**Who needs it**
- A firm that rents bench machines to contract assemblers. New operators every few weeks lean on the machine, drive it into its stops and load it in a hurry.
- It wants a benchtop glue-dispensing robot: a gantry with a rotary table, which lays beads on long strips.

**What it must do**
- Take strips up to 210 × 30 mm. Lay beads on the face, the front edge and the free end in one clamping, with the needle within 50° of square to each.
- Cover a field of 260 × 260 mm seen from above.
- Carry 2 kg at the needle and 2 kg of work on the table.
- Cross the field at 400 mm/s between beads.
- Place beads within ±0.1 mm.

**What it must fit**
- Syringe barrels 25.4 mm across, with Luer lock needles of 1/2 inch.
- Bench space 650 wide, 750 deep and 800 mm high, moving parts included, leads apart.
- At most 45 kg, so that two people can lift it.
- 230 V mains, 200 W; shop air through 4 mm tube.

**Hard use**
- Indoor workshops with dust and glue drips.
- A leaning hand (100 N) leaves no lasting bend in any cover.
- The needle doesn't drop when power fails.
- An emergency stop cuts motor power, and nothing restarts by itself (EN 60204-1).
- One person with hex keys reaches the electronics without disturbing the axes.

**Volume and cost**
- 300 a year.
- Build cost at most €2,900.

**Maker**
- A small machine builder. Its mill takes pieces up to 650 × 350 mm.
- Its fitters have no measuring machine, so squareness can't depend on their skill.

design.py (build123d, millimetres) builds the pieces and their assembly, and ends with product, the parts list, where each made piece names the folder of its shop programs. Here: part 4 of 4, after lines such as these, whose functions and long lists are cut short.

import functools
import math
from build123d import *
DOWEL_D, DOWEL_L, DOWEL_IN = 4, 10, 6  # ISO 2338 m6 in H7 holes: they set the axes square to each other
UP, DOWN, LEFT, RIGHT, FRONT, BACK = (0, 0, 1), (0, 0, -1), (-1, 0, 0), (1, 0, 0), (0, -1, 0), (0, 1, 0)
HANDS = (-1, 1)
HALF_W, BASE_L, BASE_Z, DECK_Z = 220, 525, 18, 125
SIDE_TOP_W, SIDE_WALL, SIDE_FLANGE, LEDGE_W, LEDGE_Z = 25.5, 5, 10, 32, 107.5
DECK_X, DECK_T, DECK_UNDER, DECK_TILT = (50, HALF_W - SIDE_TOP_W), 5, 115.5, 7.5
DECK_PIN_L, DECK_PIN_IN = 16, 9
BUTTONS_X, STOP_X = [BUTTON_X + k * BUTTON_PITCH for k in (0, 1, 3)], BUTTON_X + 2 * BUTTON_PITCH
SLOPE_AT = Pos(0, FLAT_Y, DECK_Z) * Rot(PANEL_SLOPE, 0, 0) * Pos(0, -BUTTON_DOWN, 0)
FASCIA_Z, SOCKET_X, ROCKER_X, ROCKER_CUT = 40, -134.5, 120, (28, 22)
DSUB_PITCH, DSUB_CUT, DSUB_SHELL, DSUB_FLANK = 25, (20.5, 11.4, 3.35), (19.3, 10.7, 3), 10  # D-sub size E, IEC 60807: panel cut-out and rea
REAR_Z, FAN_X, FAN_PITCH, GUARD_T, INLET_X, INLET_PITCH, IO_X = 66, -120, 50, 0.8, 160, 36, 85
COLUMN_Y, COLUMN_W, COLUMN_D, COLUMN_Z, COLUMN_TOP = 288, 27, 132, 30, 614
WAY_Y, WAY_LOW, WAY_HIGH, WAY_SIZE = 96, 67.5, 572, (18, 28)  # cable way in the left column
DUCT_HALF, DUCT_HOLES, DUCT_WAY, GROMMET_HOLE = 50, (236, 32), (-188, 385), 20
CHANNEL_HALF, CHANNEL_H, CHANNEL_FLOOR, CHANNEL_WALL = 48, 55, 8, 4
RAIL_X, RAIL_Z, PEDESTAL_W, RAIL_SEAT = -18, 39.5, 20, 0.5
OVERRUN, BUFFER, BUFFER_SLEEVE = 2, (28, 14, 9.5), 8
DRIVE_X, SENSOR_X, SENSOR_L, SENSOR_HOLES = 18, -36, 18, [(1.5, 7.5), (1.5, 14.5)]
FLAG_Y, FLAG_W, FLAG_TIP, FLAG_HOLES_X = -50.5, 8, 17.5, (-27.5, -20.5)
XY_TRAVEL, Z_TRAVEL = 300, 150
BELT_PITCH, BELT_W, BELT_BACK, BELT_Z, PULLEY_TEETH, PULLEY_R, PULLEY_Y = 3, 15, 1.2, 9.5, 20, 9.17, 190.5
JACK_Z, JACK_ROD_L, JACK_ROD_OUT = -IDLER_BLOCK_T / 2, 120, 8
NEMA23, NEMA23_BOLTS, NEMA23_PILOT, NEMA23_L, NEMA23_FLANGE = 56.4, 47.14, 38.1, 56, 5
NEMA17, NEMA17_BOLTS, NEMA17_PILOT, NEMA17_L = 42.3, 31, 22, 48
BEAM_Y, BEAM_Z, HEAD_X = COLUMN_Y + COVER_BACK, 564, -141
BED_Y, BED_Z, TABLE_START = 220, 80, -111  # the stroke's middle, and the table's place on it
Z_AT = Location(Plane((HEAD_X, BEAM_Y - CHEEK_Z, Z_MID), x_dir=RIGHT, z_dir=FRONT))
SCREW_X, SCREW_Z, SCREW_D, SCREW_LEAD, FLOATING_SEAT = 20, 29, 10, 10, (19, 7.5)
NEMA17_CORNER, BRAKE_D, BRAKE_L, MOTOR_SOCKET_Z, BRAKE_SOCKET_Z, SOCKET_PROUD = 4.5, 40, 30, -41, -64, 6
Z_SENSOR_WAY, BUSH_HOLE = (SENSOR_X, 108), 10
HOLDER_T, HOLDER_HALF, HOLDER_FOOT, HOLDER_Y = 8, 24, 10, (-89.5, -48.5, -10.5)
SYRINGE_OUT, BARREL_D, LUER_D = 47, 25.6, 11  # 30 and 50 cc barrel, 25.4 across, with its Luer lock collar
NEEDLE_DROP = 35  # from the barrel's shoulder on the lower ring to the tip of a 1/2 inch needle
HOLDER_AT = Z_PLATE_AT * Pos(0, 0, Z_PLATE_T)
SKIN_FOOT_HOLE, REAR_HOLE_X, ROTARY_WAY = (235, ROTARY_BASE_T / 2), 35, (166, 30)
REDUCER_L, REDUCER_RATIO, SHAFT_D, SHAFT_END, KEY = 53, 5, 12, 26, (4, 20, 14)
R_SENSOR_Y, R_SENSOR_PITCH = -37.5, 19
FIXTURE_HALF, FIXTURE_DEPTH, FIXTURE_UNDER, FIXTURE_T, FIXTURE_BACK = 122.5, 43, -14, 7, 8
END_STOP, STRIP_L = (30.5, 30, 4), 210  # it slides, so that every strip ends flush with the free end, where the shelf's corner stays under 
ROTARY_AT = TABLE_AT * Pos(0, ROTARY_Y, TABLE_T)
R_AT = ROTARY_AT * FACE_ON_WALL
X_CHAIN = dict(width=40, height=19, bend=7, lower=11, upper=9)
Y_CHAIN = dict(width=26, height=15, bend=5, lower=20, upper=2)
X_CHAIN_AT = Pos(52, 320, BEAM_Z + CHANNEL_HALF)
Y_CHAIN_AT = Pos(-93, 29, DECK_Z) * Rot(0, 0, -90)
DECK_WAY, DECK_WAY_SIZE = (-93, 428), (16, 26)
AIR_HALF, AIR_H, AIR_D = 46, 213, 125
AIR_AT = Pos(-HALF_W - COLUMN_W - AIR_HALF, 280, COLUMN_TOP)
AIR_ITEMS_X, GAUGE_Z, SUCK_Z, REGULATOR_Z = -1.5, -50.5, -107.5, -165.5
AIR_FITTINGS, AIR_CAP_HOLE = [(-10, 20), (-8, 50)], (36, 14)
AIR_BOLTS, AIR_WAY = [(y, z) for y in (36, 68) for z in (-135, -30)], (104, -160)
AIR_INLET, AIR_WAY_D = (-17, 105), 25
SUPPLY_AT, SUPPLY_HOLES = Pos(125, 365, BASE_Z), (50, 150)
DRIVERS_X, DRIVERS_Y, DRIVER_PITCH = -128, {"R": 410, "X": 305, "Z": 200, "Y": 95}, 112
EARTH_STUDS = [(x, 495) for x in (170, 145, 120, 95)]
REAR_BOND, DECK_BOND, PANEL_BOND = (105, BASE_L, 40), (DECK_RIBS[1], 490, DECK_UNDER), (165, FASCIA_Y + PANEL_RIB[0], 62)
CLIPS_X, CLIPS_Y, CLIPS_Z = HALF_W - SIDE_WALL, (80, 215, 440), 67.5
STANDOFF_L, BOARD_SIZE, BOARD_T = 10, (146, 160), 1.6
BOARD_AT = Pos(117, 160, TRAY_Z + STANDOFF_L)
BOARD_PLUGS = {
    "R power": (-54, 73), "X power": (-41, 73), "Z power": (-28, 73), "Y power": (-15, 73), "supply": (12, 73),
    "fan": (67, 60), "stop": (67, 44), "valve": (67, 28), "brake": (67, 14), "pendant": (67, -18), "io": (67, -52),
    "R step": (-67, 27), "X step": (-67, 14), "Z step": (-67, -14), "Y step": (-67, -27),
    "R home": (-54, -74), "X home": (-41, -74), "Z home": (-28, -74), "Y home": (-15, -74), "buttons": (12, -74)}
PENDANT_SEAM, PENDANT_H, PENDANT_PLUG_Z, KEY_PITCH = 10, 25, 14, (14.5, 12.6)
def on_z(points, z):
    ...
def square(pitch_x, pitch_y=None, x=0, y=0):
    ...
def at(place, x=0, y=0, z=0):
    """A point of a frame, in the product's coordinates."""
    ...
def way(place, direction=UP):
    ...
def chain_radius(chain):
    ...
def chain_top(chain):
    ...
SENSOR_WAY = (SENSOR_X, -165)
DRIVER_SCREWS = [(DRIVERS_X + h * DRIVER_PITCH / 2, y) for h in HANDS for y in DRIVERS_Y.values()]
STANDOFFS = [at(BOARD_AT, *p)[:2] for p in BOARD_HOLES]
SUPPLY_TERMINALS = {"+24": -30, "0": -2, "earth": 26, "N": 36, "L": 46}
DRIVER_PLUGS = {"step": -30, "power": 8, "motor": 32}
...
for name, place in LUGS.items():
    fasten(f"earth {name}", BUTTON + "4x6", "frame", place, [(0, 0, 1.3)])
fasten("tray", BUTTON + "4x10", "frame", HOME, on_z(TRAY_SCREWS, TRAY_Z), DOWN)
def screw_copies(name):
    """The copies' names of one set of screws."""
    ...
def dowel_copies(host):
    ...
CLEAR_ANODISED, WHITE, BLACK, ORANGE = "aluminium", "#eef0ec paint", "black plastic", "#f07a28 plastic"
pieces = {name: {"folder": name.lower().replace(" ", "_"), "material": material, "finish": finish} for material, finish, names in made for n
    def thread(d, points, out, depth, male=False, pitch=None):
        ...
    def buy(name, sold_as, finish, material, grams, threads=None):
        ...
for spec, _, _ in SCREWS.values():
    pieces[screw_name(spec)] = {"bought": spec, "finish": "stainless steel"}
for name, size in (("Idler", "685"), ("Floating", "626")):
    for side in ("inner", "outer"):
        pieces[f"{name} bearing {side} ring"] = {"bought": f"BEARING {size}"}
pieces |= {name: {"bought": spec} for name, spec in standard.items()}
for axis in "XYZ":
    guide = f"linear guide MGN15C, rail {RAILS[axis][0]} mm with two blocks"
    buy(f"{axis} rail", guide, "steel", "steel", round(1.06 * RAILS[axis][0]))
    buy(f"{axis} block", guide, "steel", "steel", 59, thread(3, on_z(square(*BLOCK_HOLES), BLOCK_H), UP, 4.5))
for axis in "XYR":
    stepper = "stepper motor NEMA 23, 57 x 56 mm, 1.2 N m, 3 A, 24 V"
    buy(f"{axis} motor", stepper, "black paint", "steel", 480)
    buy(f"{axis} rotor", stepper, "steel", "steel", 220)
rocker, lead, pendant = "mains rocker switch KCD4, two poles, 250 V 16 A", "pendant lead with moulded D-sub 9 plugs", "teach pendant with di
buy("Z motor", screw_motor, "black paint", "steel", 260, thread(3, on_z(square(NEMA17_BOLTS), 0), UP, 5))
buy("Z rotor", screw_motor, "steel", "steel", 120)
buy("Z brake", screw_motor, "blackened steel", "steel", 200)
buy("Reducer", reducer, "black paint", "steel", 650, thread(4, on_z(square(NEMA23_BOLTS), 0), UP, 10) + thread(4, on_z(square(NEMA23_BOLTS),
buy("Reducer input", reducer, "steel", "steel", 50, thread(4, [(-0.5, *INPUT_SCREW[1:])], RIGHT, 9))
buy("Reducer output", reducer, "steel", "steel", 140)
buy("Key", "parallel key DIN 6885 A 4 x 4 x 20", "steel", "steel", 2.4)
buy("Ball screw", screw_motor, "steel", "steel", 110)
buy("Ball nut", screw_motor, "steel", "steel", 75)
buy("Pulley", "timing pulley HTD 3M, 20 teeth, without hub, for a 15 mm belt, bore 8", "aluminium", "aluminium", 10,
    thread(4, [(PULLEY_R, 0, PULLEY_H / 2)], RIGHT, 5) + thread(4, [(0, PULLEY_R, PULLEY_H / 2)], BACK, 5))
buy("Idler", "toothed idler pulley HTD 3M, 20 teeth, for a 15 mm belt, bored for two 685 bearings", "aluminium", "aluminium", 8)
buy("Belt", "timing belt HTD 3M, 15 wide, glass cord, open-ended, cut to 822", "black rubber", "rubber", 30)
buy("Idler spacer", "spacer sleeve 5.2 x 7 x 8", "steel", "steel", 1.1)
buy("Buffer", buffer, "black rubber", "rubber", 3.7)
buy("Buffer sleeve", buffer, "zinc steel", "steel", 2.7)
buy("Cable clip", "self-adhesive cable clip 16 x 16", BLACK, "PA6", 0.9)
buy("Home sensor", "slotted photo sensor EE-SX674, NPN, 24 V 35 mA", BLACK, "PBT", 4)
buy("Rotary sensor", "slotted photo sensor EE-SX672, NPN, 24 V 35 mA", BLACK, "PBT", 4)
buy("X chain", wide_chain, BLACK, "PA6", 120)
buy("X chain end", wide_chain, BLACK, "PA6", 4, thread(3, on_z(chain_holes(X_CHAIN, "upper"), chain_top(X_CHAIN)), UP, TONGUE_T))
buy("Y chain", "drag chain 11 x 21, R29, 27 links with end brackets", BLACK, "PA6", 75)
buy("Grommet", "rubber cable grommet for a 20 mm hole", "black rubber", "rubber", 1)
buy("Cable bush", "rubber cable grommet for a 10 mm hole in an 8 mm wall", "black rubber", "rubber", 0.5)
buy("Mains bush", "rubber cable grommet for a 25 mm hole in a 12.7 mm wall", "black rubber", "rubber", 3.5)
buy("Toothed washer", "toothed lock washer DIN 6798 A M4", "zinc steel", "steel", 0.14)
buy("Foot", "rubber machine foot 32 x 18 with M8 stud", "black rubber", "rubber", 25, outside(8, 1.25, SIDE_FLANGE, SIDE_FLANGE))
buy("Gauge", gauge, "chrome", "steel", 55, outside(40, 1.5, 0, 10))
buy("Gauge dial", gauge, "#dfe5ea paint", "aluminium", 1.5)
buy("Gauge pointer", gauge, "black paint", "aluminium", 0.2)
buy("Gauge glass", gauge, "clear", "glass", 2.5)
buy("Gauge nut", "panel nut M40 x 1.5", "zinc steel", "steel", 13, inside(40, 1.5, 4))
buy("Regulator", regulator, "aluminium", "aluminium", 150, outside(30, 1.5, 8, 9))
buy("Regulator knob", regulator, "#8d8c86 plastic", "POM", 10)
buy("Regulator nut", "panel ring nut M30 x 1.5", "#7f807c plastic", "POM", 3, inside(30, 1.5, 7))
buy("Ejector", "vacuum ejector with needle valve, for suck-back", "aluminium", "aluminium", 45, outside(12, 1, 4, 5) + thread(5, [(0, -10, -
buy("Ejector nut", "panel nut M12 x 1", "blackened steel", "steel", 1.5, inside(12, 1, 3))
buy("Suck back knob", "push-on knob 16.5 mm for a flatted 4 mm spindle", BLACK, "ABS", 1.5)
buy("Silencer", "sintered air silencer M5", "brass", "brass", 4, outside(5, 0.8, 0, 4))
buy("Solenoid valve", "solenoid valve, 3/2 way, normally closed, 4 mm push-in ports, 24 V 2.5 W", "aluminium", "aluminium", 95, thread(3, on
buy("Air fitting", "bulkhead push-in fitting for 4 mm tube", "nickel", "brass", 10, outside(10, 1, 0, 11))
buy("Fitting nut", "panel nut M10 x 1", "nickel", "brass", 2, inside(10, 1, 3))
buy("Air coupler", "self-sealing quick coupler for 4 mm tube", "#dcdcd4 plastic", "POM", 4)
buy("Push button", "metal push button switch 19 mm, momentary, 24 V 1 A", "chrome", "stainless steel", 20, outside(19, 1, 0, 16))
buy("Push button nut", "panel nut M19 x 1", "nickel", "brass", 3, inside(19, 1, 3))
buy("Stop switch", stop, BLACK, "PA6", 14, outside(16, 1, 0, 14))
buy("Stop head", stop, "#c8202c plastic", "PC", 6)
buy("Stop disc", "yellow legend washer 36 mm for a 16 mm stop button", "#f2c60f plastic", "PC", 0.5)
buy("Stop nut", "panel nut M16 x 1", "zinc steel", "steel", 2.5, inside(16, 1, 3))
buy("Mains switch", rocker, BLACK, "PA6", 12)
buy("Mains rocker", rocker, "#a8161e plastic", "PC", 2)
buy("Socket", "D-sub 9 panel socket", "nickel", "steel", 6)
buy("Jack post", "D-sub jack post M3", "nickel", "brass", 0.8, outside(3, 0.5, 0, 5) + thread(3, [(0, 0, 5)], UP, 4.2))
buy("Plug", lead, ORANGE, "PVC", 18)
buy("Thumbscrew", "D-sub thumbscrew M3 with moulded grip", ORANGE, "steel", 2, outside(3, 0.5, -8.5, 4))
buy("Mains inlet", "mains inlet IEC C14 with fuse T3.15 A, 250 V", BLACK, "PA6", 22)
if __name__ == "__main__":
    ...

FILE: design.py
    buy("Fan", "fan 60 x 25, 24 V 2 W", BLACK, "PBT", 55)
    buy("Fan guard", "finger guard for a 60 mm fan", "nickel", "steel", 12)
    buy("Power supply", "enclosed power supply LRS-200-24, 230 V in, 24 V 8.8 A 200 W", "aluminium", "aluminium", 520, thread(4, on_z(square(*SUPPLY_HOLES), 0), DOWN, 4))
    buy("Stepper driver", "microstepping driver DM542, 24 V, 4.2 A peak", "black paint", "aluminium", 230)
    buy("Earth lug", "ring terminal M4 for the earth wires", "tin", "copper", 0.35)
    buy("Pendant back", pendant, ORANGE, "ABS", 90)
    buy("Pendant front", pendant, "#2b2c2e plastic", "ABS", 170, thread(3, [(h * DSUB_PITCH / 2, PENDANT_RECESS, PENDANT_PLUG_Z) for h in HANDS], FRONT, 6))
    buy("Pendant screen", pendant, "#55585a plastic", "glass", 25)
    buy("Pendant key", pendant, "#cfd6d8 plastic", "silicone", 0.2)
    buy("Pendant wide key", pendant, "#cfd6d8 plastic", "silicone", 0.3)

    # ============================================================ bodies
    def one(names):
        """Copies by name; a name without a number is the first copy."""
        return [name if "-" in name else f"{name}-1" for name in names.split(", ")]

    def many(name, first, last):
        return [f"{name}-{k}" for k in range(first, last + 1)]

    bodies = {
        "frame": one("Bulkhead"),
        "x carriage": one("X carriage, X block-1, X block-2, Flag-1, Belt clamp-1, Clamp plate-1, Z body, Z cover, Top cap, Bottom cap, Head box, Z rail, Buffer-5, Buffer-6, "
                          "Buffer sleeve-5, Buffer sleeve-6, Home sensor-3, Screw housing, Floating bearing outer ring, Z motor, Z brake, Air fitting-3, Fitting nut-3, X chain end, Cable bush-3"),
        "z carriage": one("Z carriage, Z block-1, Z block-2, Flag-3, Ball nut, Nut block, Z plate, Holder back, Upper ring, Lower ring"),
        "table": one("Y carriage, Y block-1, Y block-2, Flag-2, Belt clamp-2, Clamp plate-2, Table, Chain bracket, Rotary base, Left wall, Right wall, Front shield, "
                     "Left skin, Right skin, Top cover, Face plate, Reducer, R motor, Rotary sensor, Grommet-2, Clinch nut-6, Clinch nut-7"),
        "fixture": one("Fixture, End stop, Hub, Vane, Key, Reducer output"),
        "x rotor": one("X rotor, Pulley-1"),
        "y rotor": one("Y rotor, Pulley-2"),
        "x idler": one("Idler-1") + many("Idler bearing outer ring", 1, 2),
        "y idler": one("Idler-2") + many("Idler bearing outer ring", 3, 4),
        "z screw": one("Ball screw, Z rotor, Floating bearing inner ring"),
        "r rotor": one("R rotor, Reducer input")}
    for name, (_, body, _) in SCREWS.items():
        bodies[body] += screw_copies(name)
    for host, (body, _) in DOWELS.items():
        bodies[body] += dowel_copies(host)

    tray_nuts = many("Tray nut", 1, len(DRIVER_SCREWS + EARTH_STUDS))
    joins = [
        *([f"Idler axle-{k}", f"Idler block-{k}", "press"] for k in (1, 2)),
        *([f"Idler bearing outer ring-{k}", f"Idler-{(k + 1) // 2}", "press"] for k in range(1, 5)),
        ["Floating bearing inner ring-1", "Ball screw-1", "glue"],  # medium-strength anaerobic retaining compound: no press force goes through the motor's bearings
        *([copy, f"{host}-1", "press"] for host in DOWELS for copy in dowel_copies(host)), *([copy, "Bulkhead-1", "press"] for copy in many("Deck pin", 1, 2)),
        ["Reducer input-1", "R rotor-1", "clamp"],
        *([nut, "Air lid-1", "press"] for nut in many("Clinch nut", 1, 4)), ["Clinch nut-5", "Air box-1", "press"],
        *([nut, "Chain bracket-1", "press"] for nut in many("Clinch nut", 6, 7)),
        *([copy, "Tray-1", "press"] for copy in many("Standoff", 1, len(STANDOFFS)) + tray_nuts),
        *([clip, "Right side-1", "glue"] for clip in many("Cable clip", 1, len(CLIPS_Y))),
        ["Gauge glass-1", "Gauge-1", "crimp"], ["Gauge dial-1", "Gauge-1", "press"], ["Gauge pointer-1", "Gauge-1", "press"],
        ["Suck back knob-1", "Ejector-1", "press"], ["Mains switch-1", "Front panel-1", "snap"], ["Pendant back-1", "Left deck-1", "rests"]]

    # ============================================================ axes
    def hinge(name, on, place, **more):
        return {"name": name, "type": "hinge", "on": on, "moves": name, "at": at(place), "axis": way(place), **more}

    def slide(axis, on, moves, low, high):
        return {"name": axis, "type": "slide", "on": on, "moves": moves, "at": at(CARS[axis], RAIL_X, 0, RAIL_Z), "axis": way(CARS[axis], BACK), "range": [low, high]}

    # Keep-out zone: stood on end, the long fixture rises 23 above the underside of the bottom cap, which doesn't lift with Z.
    # The controller therefore bars R between 40 and 145 degrees, either way, while Y is between 30 and 165, in programs and in jogging.
    # It homes Z first, then X to the left, where the fixture passes the cap at any angle, then Y to the front, and R last.
    reach = XY_TRAVEL / 2 + OVERRUN
    ranges = {"X": (-reach - HEAD_X, reach - HEAD_X), "Y": (-reach - TABLE_START, reach - TABLE_START), "Z": (-Z_TRAVEL - OVERRUN, OVERRUN)}
    joints = [
        slide("X", "frame", "x carriage", *ranges["X"]), slide("Z", "x carriage", "z carriage", *ranges["Z"]), slide("Y", "frame", "table", *ranges["Y"]),
        hinge("R", "table", R_AT, moves="fixture", range=[-180, 180]),
        hinge("x rotor", "frame", MOTOR_AT["X"]), hinge("y rotor", "frame", MOTOR_AT["Y"]), hinge("x idler", "frame", IDLER_AT["X"]), hinge("y idler", "frame", IDLER_AT["Y"]),
        hinge("z screw", "x carriage", HOUSING_AT), hinge("r rotor", "table", R_MOTOR_AT)]
    stops = [{"joint": axis, "at": ranges[axis][k], "between": [f"{axis} block-{k + 1}", f"Buffer-{2 * n + k + 1}"]} for n, axis in enumerate("XYZ") for k in (0, 1)]
    # A belt's clamp is no wheel: it rides on the straight run and so turns the pulley 6 degrees a mm
    couples = [
        *({"follows": f"{axis.lower()} rotor", "drive": axis, "ratio": -360 / (PULLEY_TEETH * BELT_PITCH), "between": [f"Pulley-{k}", f"Belt clamp-{k}"], "belt": f"Belt-{k}"} for k, axis in ((1, "X"), (2, "Y"))),
        *({"follows": f"{axis} idler", "drive": f"{axis} rotor", "between": [f"Idler-{k}", f"Pulley-{k}"], "belt": f"Belt-{k}"} for k, axis in ((1, "x"), (2, "y"))),
        {"follows": "z screw", "drive": "Z", "ratio": -360 / SCREW_LEAD, "between": ["Ball screw-1", "Ball nut-1"], "unit": True},
        {"follows": "r rotor", "drive": "R", "ratio": REDUCER_RATIO, "between": ["Reducer input-1", "Reducer output-1"], "unit": True}]
    # Peak. X, Y: 1.2 N m on a pitch radius of 9.55 holds 125 N. Z: 0.5 N m on a 10 mm lead at 90% holds 280 N. R: 1.2 N m x 5 at 90% holds 5.4 N m.
    # Rated is what is left at top speed on 24 V: 0.8 N m at 500 rpm, and on Z 0.13 N m at 1800 rpm.
    # With payload, friction and 3 m/s2, X and Y ask 32 N, Z 52 N, and R 0.9 N m.
    drives = [{"joint": axis, "by": [f"{axis} motor-1", f"{axis} rotor-1"], "rated": rated, "peak": peak, "speed": speed, "brake": axis == "Z"}
              for axis, rated, peak, speed in (("X", 80, 125, 500), ("Y", 80, 125, 500), ("Z", 70, 280, 300), ("R", 3, 5.4, 600))]

    # ============================================================ wiring and air
    def cable(d, finish, *legs, bend=3.1):
        """legs: a body's name, then corner points on that body. Corners are rounded to bend diameters where there is room, and to three at least."""
        corners, body = [], "frame"
        for leg in legs:
            if isinstance(leg, str):
                body = leg
            else:
                corners.append((body, Vector(leg)))
        runs = [b - a for (_, a), (_, b) in zip(corners, corners[1:])]
        through = [(*corners[0], runs[0])]
        for (body, corner), before, after in zip(corners[1:], runs, runs[1:]):
            turn = d * math.tan(math.radians(before.get_angle(after)) / 2)
            lead = max(3.1 * turn, min(bend * turn, 0.47 * before.length, 0.47 * after.length))
            through += [(body, corner + run.normalized() * lead * h, run) for h, run in ((-1, before), (1, after))[:1 + (lead > 0.3)]]
        through.append((*corners[-1], runs[-1]))
        return {"d": d, "finish": finish, "through": [[body, [round(v, 2) for v in p], [round(v, 4) for v in run.normalized()]] for body, p, run in through]}

    def lifted(point, z):
        return (*point[:2], z)

    def board(plug, z):
        """From the height z down into one of the motion board's sockets."""
        end = at(BOARD_AT, *BOARD_PLUGS[plug], BOARD_T)
        return lifted(end, z), end

    def driver(axis, plug, z):
        end = (DRIVERS_X + DRIVER_PLUGS[plug], DRIVERS_Y[axis] - 40, BASE_Z + 25)
        return lifted(end, z), end

    def supply(terminal, z):
        end = at(SUPPLY_AT, SUPPLY_TERMINALS[terminal], -99, 15)
        return lifted(end, z), end

    def through_chain(place, chain, lane, body):
        """Along the lower run, round the bend and along the upper run onto the moving body."""
        radius, middle = chain_radius(chain), chain["height"] / 2
        side = radius * math.tan(math.pi / 12)
        bend = [at(place, math.hypot(radius, side) * math.sin(a), lane, middle + radius - math.hypot(radius, side) * math.cos(a)) for a in (math.radians(15 + 30 * k) for k in range(6))]
        return (*bend[:3], body, *bend[3:])

    def up_column(k, low, high):
        """From the base through the left side, up the column and into the duct."""
        x, y = -HALF_W - 9 - 8 * (k % 2), COLUMN_Y + WAY_Y + 5.2 * (k // 2 - 1)
        return (-185 + 4 * k, y, low), (x, y, low), (x, y, high)

    def to_head(k, low, high, lane, dx):
        """On from the duct through its grommet and the X chain."""
        x, y, z = DUCT_WAY[0] + dx, COLUMN_Y + WAY_Y + 5.2 * (k // 2 - 1), at(X_CHAIN_AT)[2] + X_CHAIN["height"] / 2
        return (*up_column(k, low, high), (x, y, high), (x, y, z + 8), (x, at(X_CHAIN_AT)[1] + lane, z), *through_chain(X_CHAIN_AT, X_CHAIN, lane, "x carriage"))

    def to_table(lane):
        """From under the left deck through the Y chain and the grommet in the rotary unit's side."""
        x, z = DECK_WAY[0] + lane, DECK_Z + Y_CHAIN["height"] / 2
        top, (_, way_y, way_z) = z + 2 * chain_radius(Y_CHAIN), at(ROTARY_AT, 0, *ROTARY_WAY)
        return ((x, DECK_WAY[1] + 7, 85), (x, DECK_WAY[1] + 7, z), *through_chain(Y_CHAIN_AT, Y_CHAIN, lane, "table"),
                (x, 120, top), (-80 + lane, way_y - lane, way_z), (-38 + lane, way_y - lane, way_z))

    def air(x, y, z):
        return at(AIR_AT, x, y, z)

    def port(place, xy, out):
        """A point in line with a push-in port at the back of a panel part."""
        return at(place, *xy, -38 - out)

    def valve(name, z):
        return at(AIR_VALVE_AT, 0, VALVE_PORTS[name], z)

    def clipped(out, up, rear):
        """Forward from y = rear through the clips on the right side, away from the low-voltage wiring."""
        return [(CLIPS_X - out, y, CLIPS_Z + up) for y in (rear, CLIPS_Y[0] - 22)]

    def lug(name, side, rise=16):
        """From the rim of an earth lug, straight off its face."""
        return [Vector(at(LUGS[name], 0, 0, z)) + Vector(side) * 4.5 for z in (2, 2 + rise)]

    def z_socket(z, body, out):
        """A point in line with the socket of the Z motor or its brake."""
        return at(Z_MOTOR_AT, 0, body / 2 + SOCKET_PROUD + out, z)

    def from_sensor(axis):
        """From the home sensor of X or Y through the bush in the channel's floor."""
        x, y = SENSOR_WAY[0], SENSOR_WAY[1] + 1.5
        return [at(SLIDES[axis], x, *p) for p in ((HOMES[axis] + FLAG_Y + SENSOR_L, CHANNEL_FLOOR + 2), (y, CHANNEL_FLOOR + 6), (y, -20))]

    WIRE, TUBE, EARTH = "black rubber", "#e4e6e4 plastic", "green plastic"
    head_z = at(X_CHAIN_AT)[2] + chain_top(X_CHAIN) - X_CHAIN["height"] / 2
    lead_57 = (0, -NEMA23 / 2 - 3, 8 - NEMA23_L)
    # Rails:  230 V, 1.5 A: fused inlet -> bush in the bulkhead -> both poles of the rocker -> supply.
    #         Earth: inlet -> its own lug on the tray; from three more there to the supply, rear plate, right side, bulkhead and front panel, and with slack to the right deck.
    #                A toothed washer under each lug cuts the anodising.
    #         24 V, 8.8 A: supply -> motion board -> a 0.5 A resettable fuse each for logic and fan, for sensors and buttons, and for the rear socket.
    #         24 V safe, 0.5 A: through the stop button's first contact -> relay coil, valve and Z brake. The relay holds itself, and only Reset pulls it in.
    #         24 V motors, 7 A at most: relay -> soft-start switch, which the stop button's second contact opens -> a 3 A fuse for each driver. Both stages are read back.
    #         5 V, 0.5 A: the drivers' step inputs, and the pendant behind its own resettable fuse. Only 5 V leads have PH plugs.
    # Loads:  X, Y and R motors (3 A) and Z motor (1.7 A): one DM542 each, four cores of 0.5 mm2; X by column and duct, Z on through the X chain, R through the Y chain.
    #         Z brake (0.17 A, shut without power): the board's "brake" output, two cores beside the Z motor's. Valve (0.1 A): "valve", by the column.
    #         Home sensors X, Y, Z, R: the "home" inputs, three cores, by the same ways. Purge, reset, start: "buttons". Stop button: "stop". Rear socket: "io".
    #         Every input has an opto-coupler. Fan: "fan". Pendant: RS232. No encoders.
    # D-subs: front, for the pendant: 2 RXD, 3 TXD, 5 ground, 9 +5 V. Rear: 1 IN1, 4 IN2, 5 ground, 6 +24 V, 7 OUT1, 8 OUT2. Their other pins stay open,
    #         so a lead in the wrong socket meets only ground.
    # Air:    filtered shop air -> inlet under the air box -> regulator and gauge -> valve P; valve A -> X chain -> outlet on the head, for the syringe's adapter.
    #         Regulator -> ejector, which sucks at valve R. Regulator -> coupler on its stiff tube: steady air for a cartridge, shut while nothing is plugged in.
    # Cables and tube are tied to both brackets of each chain; the ties are left out
    cables = [
        *(cable(2.5, colour, at(INLET_AT, 7 * h, 2, -27), (INLET_X - 7 * h, 486 + 3 * h, REAR_Z + 2), *clipped(4, 3.5 * h, 462),
                (ROCKER_X + 5.5, 16, FASCIA_Z + 5.5 * h), at(ROCKER_AT, 5.5, 5.5 * h, -28)) for h, colour in ((1, "brown plastic"), (-1, "blue plastic"))),
        *(cable(2.5, colour, at(ROCKER_AT, -5.5, 5.5 * h, -28), (ROCKER_X - 5.5, 28, FASCIA_Z + 5.5 * h), *clipped(9, 3.5 * h, 250)[::-1], *supply(terminal, CLIPS_Z + 3.5 * h))
          for h, colour, terminal in ((1, "brown plastic", "L"), (-1, "blue plastic", "N"))),
        cable(2.5, EARTH, at(INLET_AT, 0, 6, -27), (INLET_X, 478, REAR_Z + 6), (INLET_X, 478, 50), *lug("stud 1", BACK)[::-1]),
        cable(2.5, EARTH, *lug("stud 2", FRONT, 36), *supply("earth", 56)),
        cable(2.5, EARTH, *lug("stud 2", BACK), *lug("rear", RIGHT)[::-1]),
        cable(2.5, EARTH, *lug("stud 3", BACK, 70), *lug("side", BACK)[::-1]),
        cable(2.5, EARTH, *lug("stud 3", FRONT, 42), (180, 474, 60), *clipped(6.5, 0, 458), *lug("bulkhead", RIGHT)[::-1]),
        cable(2.5, EARTH, *lug("bulkhead", LEFT), (PANEL_BOND[0], 18, 67), *lug("panel", UP)[::-1]),
        cable(2.5, EARTH, *lug("stud 4", FRONT, 62), (100, 310, 86), (140, 310, 90), *lug("deck", FRONT, 20)[::-1], bend=8),
        *(cable(3, colour, *supply(terminal, 58)[::-1], *(Vector(p) + Vector(dx, 0, 0) for p in board("supply", 58))) for terminal, colour, dx in (("+24", "red plastic", -2.5), ("0", WIRE, 2.5))),
        *(cable(4, "red plastic", *board(f"{axis} power", 58 + 4.5 * k)[::-1], *driver(axis, "power", 58 + 4.5 * k)) for k, axis in enumerate(DRIVERS_Y)),
        *(cable(3, "grey plastic", *board(f"{axis} step", 62 + 3.5 * k)[::-1], *driver(axis, "step", 62 + 3.5 * k)) for k, axis in enumerate(DRIVERS_Y)),
        cable(3, WIRE, at(FAN_AT, 22, -30, 12), at(FAN_AT, 22, -42, 12), (-45, 490, 26), (-45, 380, 58), (60, 246, 64), *board("fan", 64)),
        cable(4, WIRE, at(STOP_AT, 0, 0, -34), at(STOP_AT, 0, 0, -50), (STOP_X, 20, 68), *board("stop", 68)),
        *(cable(2.5, WIRE, at(SLOPE_AT, x, 0, -28), at(SLOPE_AT, x, 0, -42), *[(76, -22, 72 - 3 * k)] * (x < 76), (max(x, 76), 15, 72 - 3 * k), *board("buttons", 72 - 3 * k))
          for k, x in enumerate(BUTTONS_X)),
        cable(4, "grey plastic", at(SOCKET_AT[0], 0, 0, -8), (SOCKET_X, 20, FASCIA_Z), (-70, 20, 50), (-20, 72, 50), (50, 72, 56), *board("pendant", 56)),
        cable(4, "grey plastic", at(SOCKET_AT[1], 0, 0, -8), (IO_X, 490, REAR_Z), (IO_X, 250, 76), *board("io", 76)),
        cable(5, WIRE, at(MOTOR_AT["Y"], *lead_57), at(MOTOR_AT["Y"], 0, lead_57[1] - 30, lead_57[2]), (-50, 36, 66), *driver("Y", "motor", 66)),
        cable(3, WIRE, *from_sensor("Y"), (-15, 78, 60), *board("Y home", 60)),
        cable(5, WIRE, *driver("X", "motor", 74)[::-1], *up_column(2, 66, 567), (-150, 384, 567), (100, 401, 546), at(MOTOR_AT["X"], *lead_57)),
        cable(3, WIRE, *board("X home", 76)[::-1], *up_column(0, 58, 582), (-200, 379, 582), *from_sensor("X")[::-1]),

        cable(5, WIRE, *driver("Z", "motor", 72)[::-1], *to_head(3, 73, 573, 9, -2), (-165, 329, head_z), (-165, 329, 668), *(z_socket(MOTOR_SOCKET_Z, NEMA17, out) for out in (28, 0))),
        cable(3, WIRE, *board("brake", 66)[::-1], (-40, 250, 66), *to_head(5, 70, 572, 4, -2), (-156, 324, head_z), (-156, 300, 691), *(z_socket(BRAKE_SOCKET_Z, BRAKE_D, out) for out in (18, 0))),
        cable(3, WIRE, *board("Z home", 72)[::-1], *to_head(4, 64, 578, 0, 2), (-150, 320, head_z), at(Z_AT, SENSOR_X, Z_SENSOR_WAY[1] + 2, -22), at(Z_AT, SENSOR_X, Z_SENSOR_WAY[1] + 2, CHANNEL_FLOOR + 3),
              at(Z_AT, SENSOR_X, HOMES["Z"] + FLAG_Y + SENSOR_L, CHANNEL_FLOOR + 2)),
        cable(3, WIRE, *board("valve", 70)[::-1], (-40, 262, 70), *up_column(1, 76, COLUMN_TOP + AIR_WAY[1]), air(AIR_HALF - 16, *AIR_WAY), air(AIR_HALF - 14, 60, -175), air(AIR_HALF - 14, 60, -201),
              at(AIR_VALVE_AT, 11, -16, 10.5)),
        cable(5, WIRE, *driver("R", "motor", 85)[::-1], *to_table(3), *(at(R_MOTOR_AT, x, lead_57[1] - 20, lead_57[2]) for x in (35, 0)), at(R_MOTOR_AT, *lead_57)),
        cable(3, WIRE, *board("R home", 68)[::-1], (-70, 250, 68), *to_table(-3), at(ROTARY_AT, -37, 20, 30), at(R_AT, 0, -58, -22), at(R_AT, 0, -58, 7), at(R_AT, 0, R_SENSOR_Y - 9, 7)),
        cable(5.5, ORANGE, at(PLUG_AT[1], 0, 0, 44), (-175, -62, 137), (-180, -130, 70), (-176, -185, 3), (-150, -225, 3), (-126, -185, 3), (SOCKET_X, -128, FASCIA_Z), at(PLUG_AT[0], 0, 0, 44), bend=20),
        cable(4, TUBE, at(COUPLER_AT, 0, 0, 10), at(COUPLER_AT, 0, 0, -14), (-284, 330, 645), air(*AIR_FITTINGS[1], 20), air(*AIR_FITTINGS[1], -22), air(-28, 64, -60),
              air(-28, 66, -140), port(REGULATOR_AT, REGULATOR_PORTS["steady"], 28), port(REGULATOR_AT, REGULATOR_PORTS["steady"], 0), bend=15),
        cable(4, TUBE, at(FITTING_AT[3], 0, 0, -5), air(*AIR_INLET, REGULATOR_Z + REGULATOR_PORTS["in"][1]), port(REGULATOR_AT, REGULATOR_PORTS["in"], 30),
              port(REGULATOR_AT, REGULATOR_PORTS["in"], 0)),
        cable(4, TUBE, port(REGULATOR_AT, REGULATOR_PORTS["gauge"], 0), port(REGULATOR_AT, REGULATOR_PORTS["gauge"], 34), at(GAUGE_AT, 0, 0, -72), at(GAUGE_AT, 0, 0, -28)),
        cable(4, TUBE, port(REGULATOR_AT, REGULATOR_PORTS["ejector"], 0), port(REGULATOR_AT, REGULATOR_PORTS["ejector"], 22), port(EJECTOR_AT, EJECTOR_PORTS["supply"], 22), port(EJECTOR_AT, EJECTOR_PORTS["supply"], 0)),
        cable(4, TUBE, port(REGULATOR_AT, REGULATOR_PORTS["out"], 0), valve("P", 41.5), valve("P", 18)),
        cable(4, TUBE, valve("R", 18), valve("R", 90), port(EJECTOR_AT, EJECTOR_PORTS["vacuum"], 45), port(EJECTOR_AT, EJECTOR_PORTS["vacuum"], 0)),
        cable(4, TUBE, valve("A", 18), valve("A", 150), air(14, 70, -24.5), *(air(*AIR_FITTINGS[0], z) for z in (-24.5, -11, 24)), (-286, 300, 659), (-254, 302, 668), (-210, 312, 658), (-210, 348, 648),
              (-240, 345, 622), (-215, 311, 621.5), *through_chain(X_CHAIN_AT, X_CHAIN, -9, "x carriage"), (-135, 311, head_z), at(FITTING_AT[2], 0, 0, -28), at(FITTING_AT[2], 0, 0, 5), bend=15)]

    # ============================================================ order of assembly
    def fit(names, direction=None, travel=60, **more):
        copies = one(names) if isinstance(names, str) else names
        return [{"put": copies, **({"from": list(direction), "travel": travel} if direction else {}), **more}]

    def drive_in(*names, further=2):
        """One step for the screws of a set that point the same way."""
        steps = []
        for name in names:
            spec, _, places = SCREWS[name]
            for direction in dict.fromkeys(map(way, places)):
                steps += fit([c for c, p in zip(screw_copies(name), places) if way(p) == direction], direction, int(spec.split("x")[-1]) + further)
        return steps

    def press_in(host):
        """One step for the dowels of a piece that point the same way."""
        places = DOWELS[host][1]
        return [step for direction in dict.fromkeys(map(way, places))
                for step in fit([c for c, p in zip(dowel_copies(host), places) if way(p) == direction], direction, DOWEL_L)]

    def group(name, steps, direction=None, travel=60, **more):
        return [{"group": name, "steps": steps}, *fit([f"@{name}"], direction, travel, **more)]

    def guide_steps(axis, n):
        out, along = way(SLIDES[axis]), way(SLIDES[axis], FRONT)
        return [*fit(f"Cable bush-{n}", way(SLIDES[axis], DOWN), 12), *fit(f"{axis} rail", out), *drive_in(f"{axis} rail"), *fit(f"{axis} block-2", along, 280), *fit(f"{axis} block-1", along, 240),
                *fit(many("Buffer", 2 * n - 1, 2 * n) + many("Buffer sleeve", 2 * n - 1, 2 * n), out), *drive_in(f"{axis} buffers"), *fit(f"Home sensor-{n}", along, 200), *drive_in(f"{axis} sensor")]

    def carriage_steps(axis, n):
        name, out, back = f"{axis} carriage", way(SLIDES[axis]), way(SLIDES[axis], DOWN)
        steps = [*fit(name), *(press_in(name) if name in DOWELS else []), *fit(f"Flag-{n}", back, 20), *drive_in(f"{axis} flag")]
        return [*group(name, steps, out, 70), *drive_in(f"{axis} blocks", f"{axis} drive")]

    def belt_slide(axis, n, channel_name):
        out, back = way(SLIDES[axis]), way(SLIDES[axis], DOWN)
        bearing = lambda k: f"Idler bearing outer ring-{k}, Idler bearing inner ring-{k}"
        roller = [*fit(f"Idler-{n}"), *fit(bearing(2 * n - 1), back, 10), *fit(f"Idler spacer-{n}", out, 15), *fit(bearing(2 * n), out, 10)]
        idler = [*fit(f"Idler block-{n}"), *fit(f"Idler axle-{n}", out, 10), *group(f"{axis} roller", roller, out, 25), *fit(f"Axle washer-{n}", out, 5), *drive_in(f"{axis} axle")]
        motor = [*fit(f"{axis} motor, {axis} rotor"), *fit(f"Pulley-{n}", out, 25), *drive_in(f"{axis} pulley", further=6)]
        return [*fit(channel_name), *press_in(channel_name), *guide_steps(axis, n), *group(f"{axis} motor", motor, back, 45), *drive_in(f"{axis} motor"),
                *group(f"{axis} idler", idler, back, 45), *drive_in(f"{axis} idler block"),
                *fit(f"Belt-{n}", in_place="threaded"),  # its open ends are led round pulley and idler
                *fit(f"Belt clamp-{n}", out, 50), *fit(f"Clamp plate-{n}", out, 50), *drive_in(f"{axis} clamp", further=25), *carriage_steps(axis, n)]

    def lug_steps(*names):
        out, numbers = way(LUGS[names[0]]), [list(LUGS).index(name) + 1 for name in names]
        return [*fit([f"Toothed washer-{k}" for k in numbers], out, 5), *fit([f"Earth lug-{k}" for k in numbers], out, 5), *drive_in(*(f"earth {name}" for name in names))]

    def lid(hand):
        """The way of a deck out of its place: tilted, drawn from under the table, and slid to the rear."""
        return {"turn": {"at": [hand * DECK_X[0], 0, LEDGE_Z + 2.5], "axis": BACK, "angle": -hand * DECK_TILT}, "path": [[hand * 23, 0, 2], [0, 0, 20], [0, 560, 0]]}

    def socket_steps(n):
        return [*fit(f"Socket-{n}", way(SOCKET_AT[n - 1]), 15), *fit(many("Jack post", 2 * n - 1, 2 * n), way(SOCKET_AT[n - 1]), 8)]

    def plug_steps(n):
        return [*fit(f"Plug-{n}", way(PLUG_AT[n - 1]), 10), *fit(many("Thumbscrew", 2 * n - 1, 2 * n), way(PLUG_AT[n - 1]), 15)]

    off_slope, under_slope, along_r, against_r = way(SLOPE_AT), way(SLOPE_AT, DOWN), way(R_AT), way(R_AT, DOWN)
    rear_plate = [*fit("Rear plate"), *fit("Fan guard", FRONT, 20), *fit("Fan", FRONT, 20), *drive_in("fan"), *fit("Mains inlet", BACK, 35), *drive_in("inlet"), *socket_steps(2),
                  *lug_steps("rear")]
    front_panel = [*fit("Front panel"), *fit(many("Push button", 1, 3), off_slope, 40), *fit(many("Push button nut", 1, 3), under_slope, 34),
                   *fit("Stop disc", off_slope, 10), *fit("Stop switch, Stop head", off_slope, 45), *fit("Stop nut", under_slope, 38),
                   *fit("Mains switch, Mains rocker", FRONT, 35), *socket_steps(1), *lug_steps("panel")]
    screw_drive = [*fit("Z motor, Z rotor, Z brake, Ball screw"), *fit("Screw housing", DOWN, 215), *drive_in("Z motor"), *fit("Nut block", DOWN, 200),
                   *fit("Ball nut", DOWN, 200)]  # the nut runs on from its transfer sleeve
    holder = [*fit("Holder back"), *fit("Upper ring", UP, 10), *fit("Lower ring", DOWN, 10), *drive_in("upper ring", "lower ring", "barrel", "luer")]
    z_slide = [*fit("Z body"), *guide_steps("Z", 3), *group("screw drive", screw_drive, UP, 300), *drive_in("Z housing"), *carriage_steps("Z", 3), *drive_in("ball nut", further=150),
               *fit("Floating bearing inner ring, Floating bearing outer ring", DOWN, 10), *fit("Top cap", UP, 20), *fit("Bottom cap", DOWN, 20), *drive_in("Z cap ports", "Z cap floor", further=12),
               *fit("Z cover", FRONT, 20), *drive_in("Z cover"), *fit("Z plate", FRONT, 20), *drive_in("Z plate"), *group("holder", holder, FRONT, 20), *drive_in("holder")]
    head_box = [*fit("Head box"), *fit("Air fitting-3", LEFT, 15), *fit("Fitting nut-3", RIGHT, 12)]
    hub = [*fit("Hub"), *press_in("Hub"), *fit("Vane", against_r, 16), *drive_in("vane")]
    rotary_drive = [*fit("Face plate"), *fit("Reducer, Reducer input, Reducer output", against_r, 45), *drive_in("reducer"), *fit("R motor, R rotor", against_r, 30), *drive_in("R motor"), *drive_in("reducer input", further=25),
                    *fit("Key", way(R_AT, FRONT), 5), *group("hub", hub, along_r, 40), *drive_in("hub"), *fit("Rotary sensor", way(R_AT, FRONT), 20), *drive_in("R sensor")]
    rotary = [*fit("Rotary base"), *fit("Left wall, Right wall", UP, 20), *drive_in("walls"), *group("rotary drive", rotary_drive, along_r, 140), *drive_in("face plate")]
    air_box = [*fit("Air box"), *fit("Clinch nut-5", DOWN, 10), *fit("Gauge, Gauge dial, Gauge pointer, Gauge glass", FRONT, 45), *fit("Gauge nut", BACK, 40),
               *fit("Regulator, Regulator knob", BACK, 45), *fit("Regulator nut", FRONT, 45), *fit("Ejector", BACK, 15), *fit("Ejector nut", FRONT, 15),
               *fit("Suck back knob", FRONT, 10), *fit("Silencer", DOWN, 6), *fit("Air fitting-4", DOWN, 15), *fit("Fitting nut-4", UP, 12),
               *fit("Grommet-3", RIGHT, 10), *fit("Solenoid valve", BACK, 85), *drive_in("valve"),
               *fit(many("Air fitting", 1, 2), UP, 15), *fit(many("Fitting nut", 1, 2), DOWN, 12)]
    air_lid = [*fit("Air lid"), *fit(many("Clinch nut", 1, 2), UP, 10), *fit(many("Clinch nut", 3, 4), DOWN, 10)]
    tray = [*fit("Tray"), *fit(many("Standoff", 1, len(STANDOFFS)) + tray_nuts, DOWN, 15), *fit("Power supply", UP, 20), *fit(many("Stepper driver", 1, 4), UP, 20),
            *fit("Motion board", UP, 20), *drive_in("supply", "drivers", "board")]
    pendant_unit = [*fit(one("Pendant back, Pendant front, Pendant screen, Pendant wide key") + many("Pendant key", 1, len(PENDANT_KEYS))), *socket_steps(3), *plug_steps(2)]
    right_side = [*fit("Right side"), *press_in("Right side"), *lug_steps("side"), *fit(many("Cable clip", 1, len(CLIPS_Y)), LEFT, 30)]
    # Each lead is plugged or screwed onto the tray from above, while the decks are off.
    order = [
        *fit("Bulkhead"), *fit(many("Deck pin", 1, 2), BACK, DECK_PIN_L), *fit("Mains bush", BACK, 16), *lug_steps("bulkhead"),
        *group("left side", [*fit("Left side"), *press_in("Left side")], BACK, 20), *group("right side", right_side, BACK, 20), *drive_in("front side"),
        *group("Y slide", belt_slide("Y", 2, "Y bed"), BACK, 20), *drive_in("front bed"),
        *group("rear plate", rear_plate, BACK, 40), *drive_in("rear side", "rear bed"),
        *fit("Tension rod", BACK, JACK_ROD_L), *fit("Tension nut", BACK, JACK_ROD_OUT + 2), *fit(many("Foot", 1, 4), DOWN, 15),
        *group("tray", tray, DOWN, 50), *drive_in("tray"), *lug_steps(*list(LUGS)[:len(EARTH_STUDS)]),
        *group("front panel", front_panel, FRONT, 40), *fit("Corner cap-1", LEFT, 20), *fit("Corner cap-2", RIGHT, 20), *drive_in("corner caps"),
        *fit("Y cover", UP, 30), *fit("Y end plate-1, Y end plate-2", UP, 30), *drive_in("Y end plates", "Y cover"),
        *fit("Left column", LEFT, 20), *drive_in("Left column"), *group("X slide", belt_slide("X", 1, "Beam"), RIGHT, 20), *drive_in("Left beam end"),
        *fit("Right column", RIGHT, 20), *drive_in("Right column", "Right beam end", "X tension"), *fit("X cover", RIGHT, 500), *drive_in("X cover"),
        *group("Z slide", z_slide, FRONT, 20), *drive_in("Z slide"),
        *group("duct", [*fit("Duct"), *fit("Grommet-1", UP, 10)], BACK, 80), *drive_in("duct"),
        *fit("X chain, X chain end", UP, 20), *drive_in("X chain fixed"), *group("head box", head_box, BACK, 90), *drive_in("head box", "X chain moving"),
        *group("air box", air_box, LEFT, 20), *drive_in("air box"), *group("air lid", air_lid, LEFT, 100), *drive_in("air lid"),
        *fit("Left column cap, Right column cap", UP, 10), *drive_in("column caps", "air box top"),
        *fit("Left deck", **lid(-1)), *drive_in("Left deck", "Left deck end"),
        *group("table", [*fit("Table"), *press_in("Table")], UP, 20), *drive_in("table"),
        *group("chain bracket", [*fit("Chain bracket"), *fit(many("Clinch nut", 6, 7), DOWN, 10)], LEFT, 20), *drive_in("chain bracket"),
        *fit("Y chain", LEFT, 40), *drive_in("Y chain fixed", "Y chain moving"),
        *group("rotary unit", rotary, UP, 20), *drive_in("rotary base"), *fit("Front shield", FRONT, 35),
        *group("left skin", [*fit("Left skin"), *fit("Grommet-2", LEFT, 10)], LEFT, 10), *fit("Right skin", RIGHT, 10), *fit("Top cover", UP, 30), *drive_in("rotary skins"),
        *fit("Fixture", along_r, 10), *drive_in("fixture"), *fit("End stop", way(R_AT, BACK), 20), *drive_in("end stop"),
        *group("right deck", [*fit("Right deck"), *lug_steps("deck")], **lid(1)), *drive_in("Right deck", "Right deck end"),
        *group("pendant", pendant_unit, UP, 40), *plug_steps(1), *fit("Air coupler", UP, 30)]

    # The work is a strip on the fixture's shelf. The bead runs along its middle, with the needle just over it.
    WORK_T, NEEDLE_GAP, BEAD_HALF, BEAD_X = 6, 0.3, 100, FIXTURE_HALF - STRIP_L / 2
    needle, bead = at(HOLDER_AT, 0, HOLDER_Y[0] - NEEDLE_DROP, SYRINGE_OUT), (FIXTURE_UNDER + FIXTURE_T + WORK_T, (FIXTURE_BACK + FIXTURE_DEPTH) / 2)

    def over_bead(along, turn, lift=NEEDLE_GAP):
        """The four axes' values that bring the needle over a point of the bead, with the fixture turned."""
        spot = Vector(at(FIXTURE_AT * Rot(0, 0, turn), BEAD_X + along, *bead)) - Vector(needle)
        return {"X": round(spot.X, 1), "Y": round(-spot.Y, 1), "Z": round(spot.Z + lift, 1), "R": turn}

    # A bead is laid along the strip, and then round its end while R turns it up and the other three axes follow.
    show = [{"move": over_bead(-BEAD_HALF, 0, 40), "seconds": 0.9}, {"move": over_bead(-BEAD_HALF, 0), "seconds": 0.4}, {"move": over_bead(BEAD_HALF, 0), "seconds": 1.6, "steady": True},
            *({"move": over_bead(BEAD_HALF, turn), "seconds": 0.15, "steady": True} for turn in range(10, 91, 10)),
            {"move": {"Z": 0}, "seconds": 0.4}, {"move": {"R": 0}, "seconds": 0.6}, {"move": {"X": 0, "Y": 0}, "seconds": 0.7}]

    product = {
        "name": "Benchtop four-axis dispensing robot", "yearly": 300,
        "pieces": pieces, "bodies": bodies, "joins": joins, "joints": joints, "stops": stops, "couples": couples, "drives": drives,
        "slings": [["X chain-1", "frame", "x carriage"], ["Y chain-1", "frame", "table"]],
        "tools": [{"on": "Lower ring-1", "at": needle, "payload_kg": 2}, {"on": "Fixture-1", "at": at(FIXTURE_AT, 0, *bead), "payload_kg": 2}],
        "cables": cables, "order": order, "show": show,
        "spec": {"grams": 41000, "volts": 230, "watts": 200}}
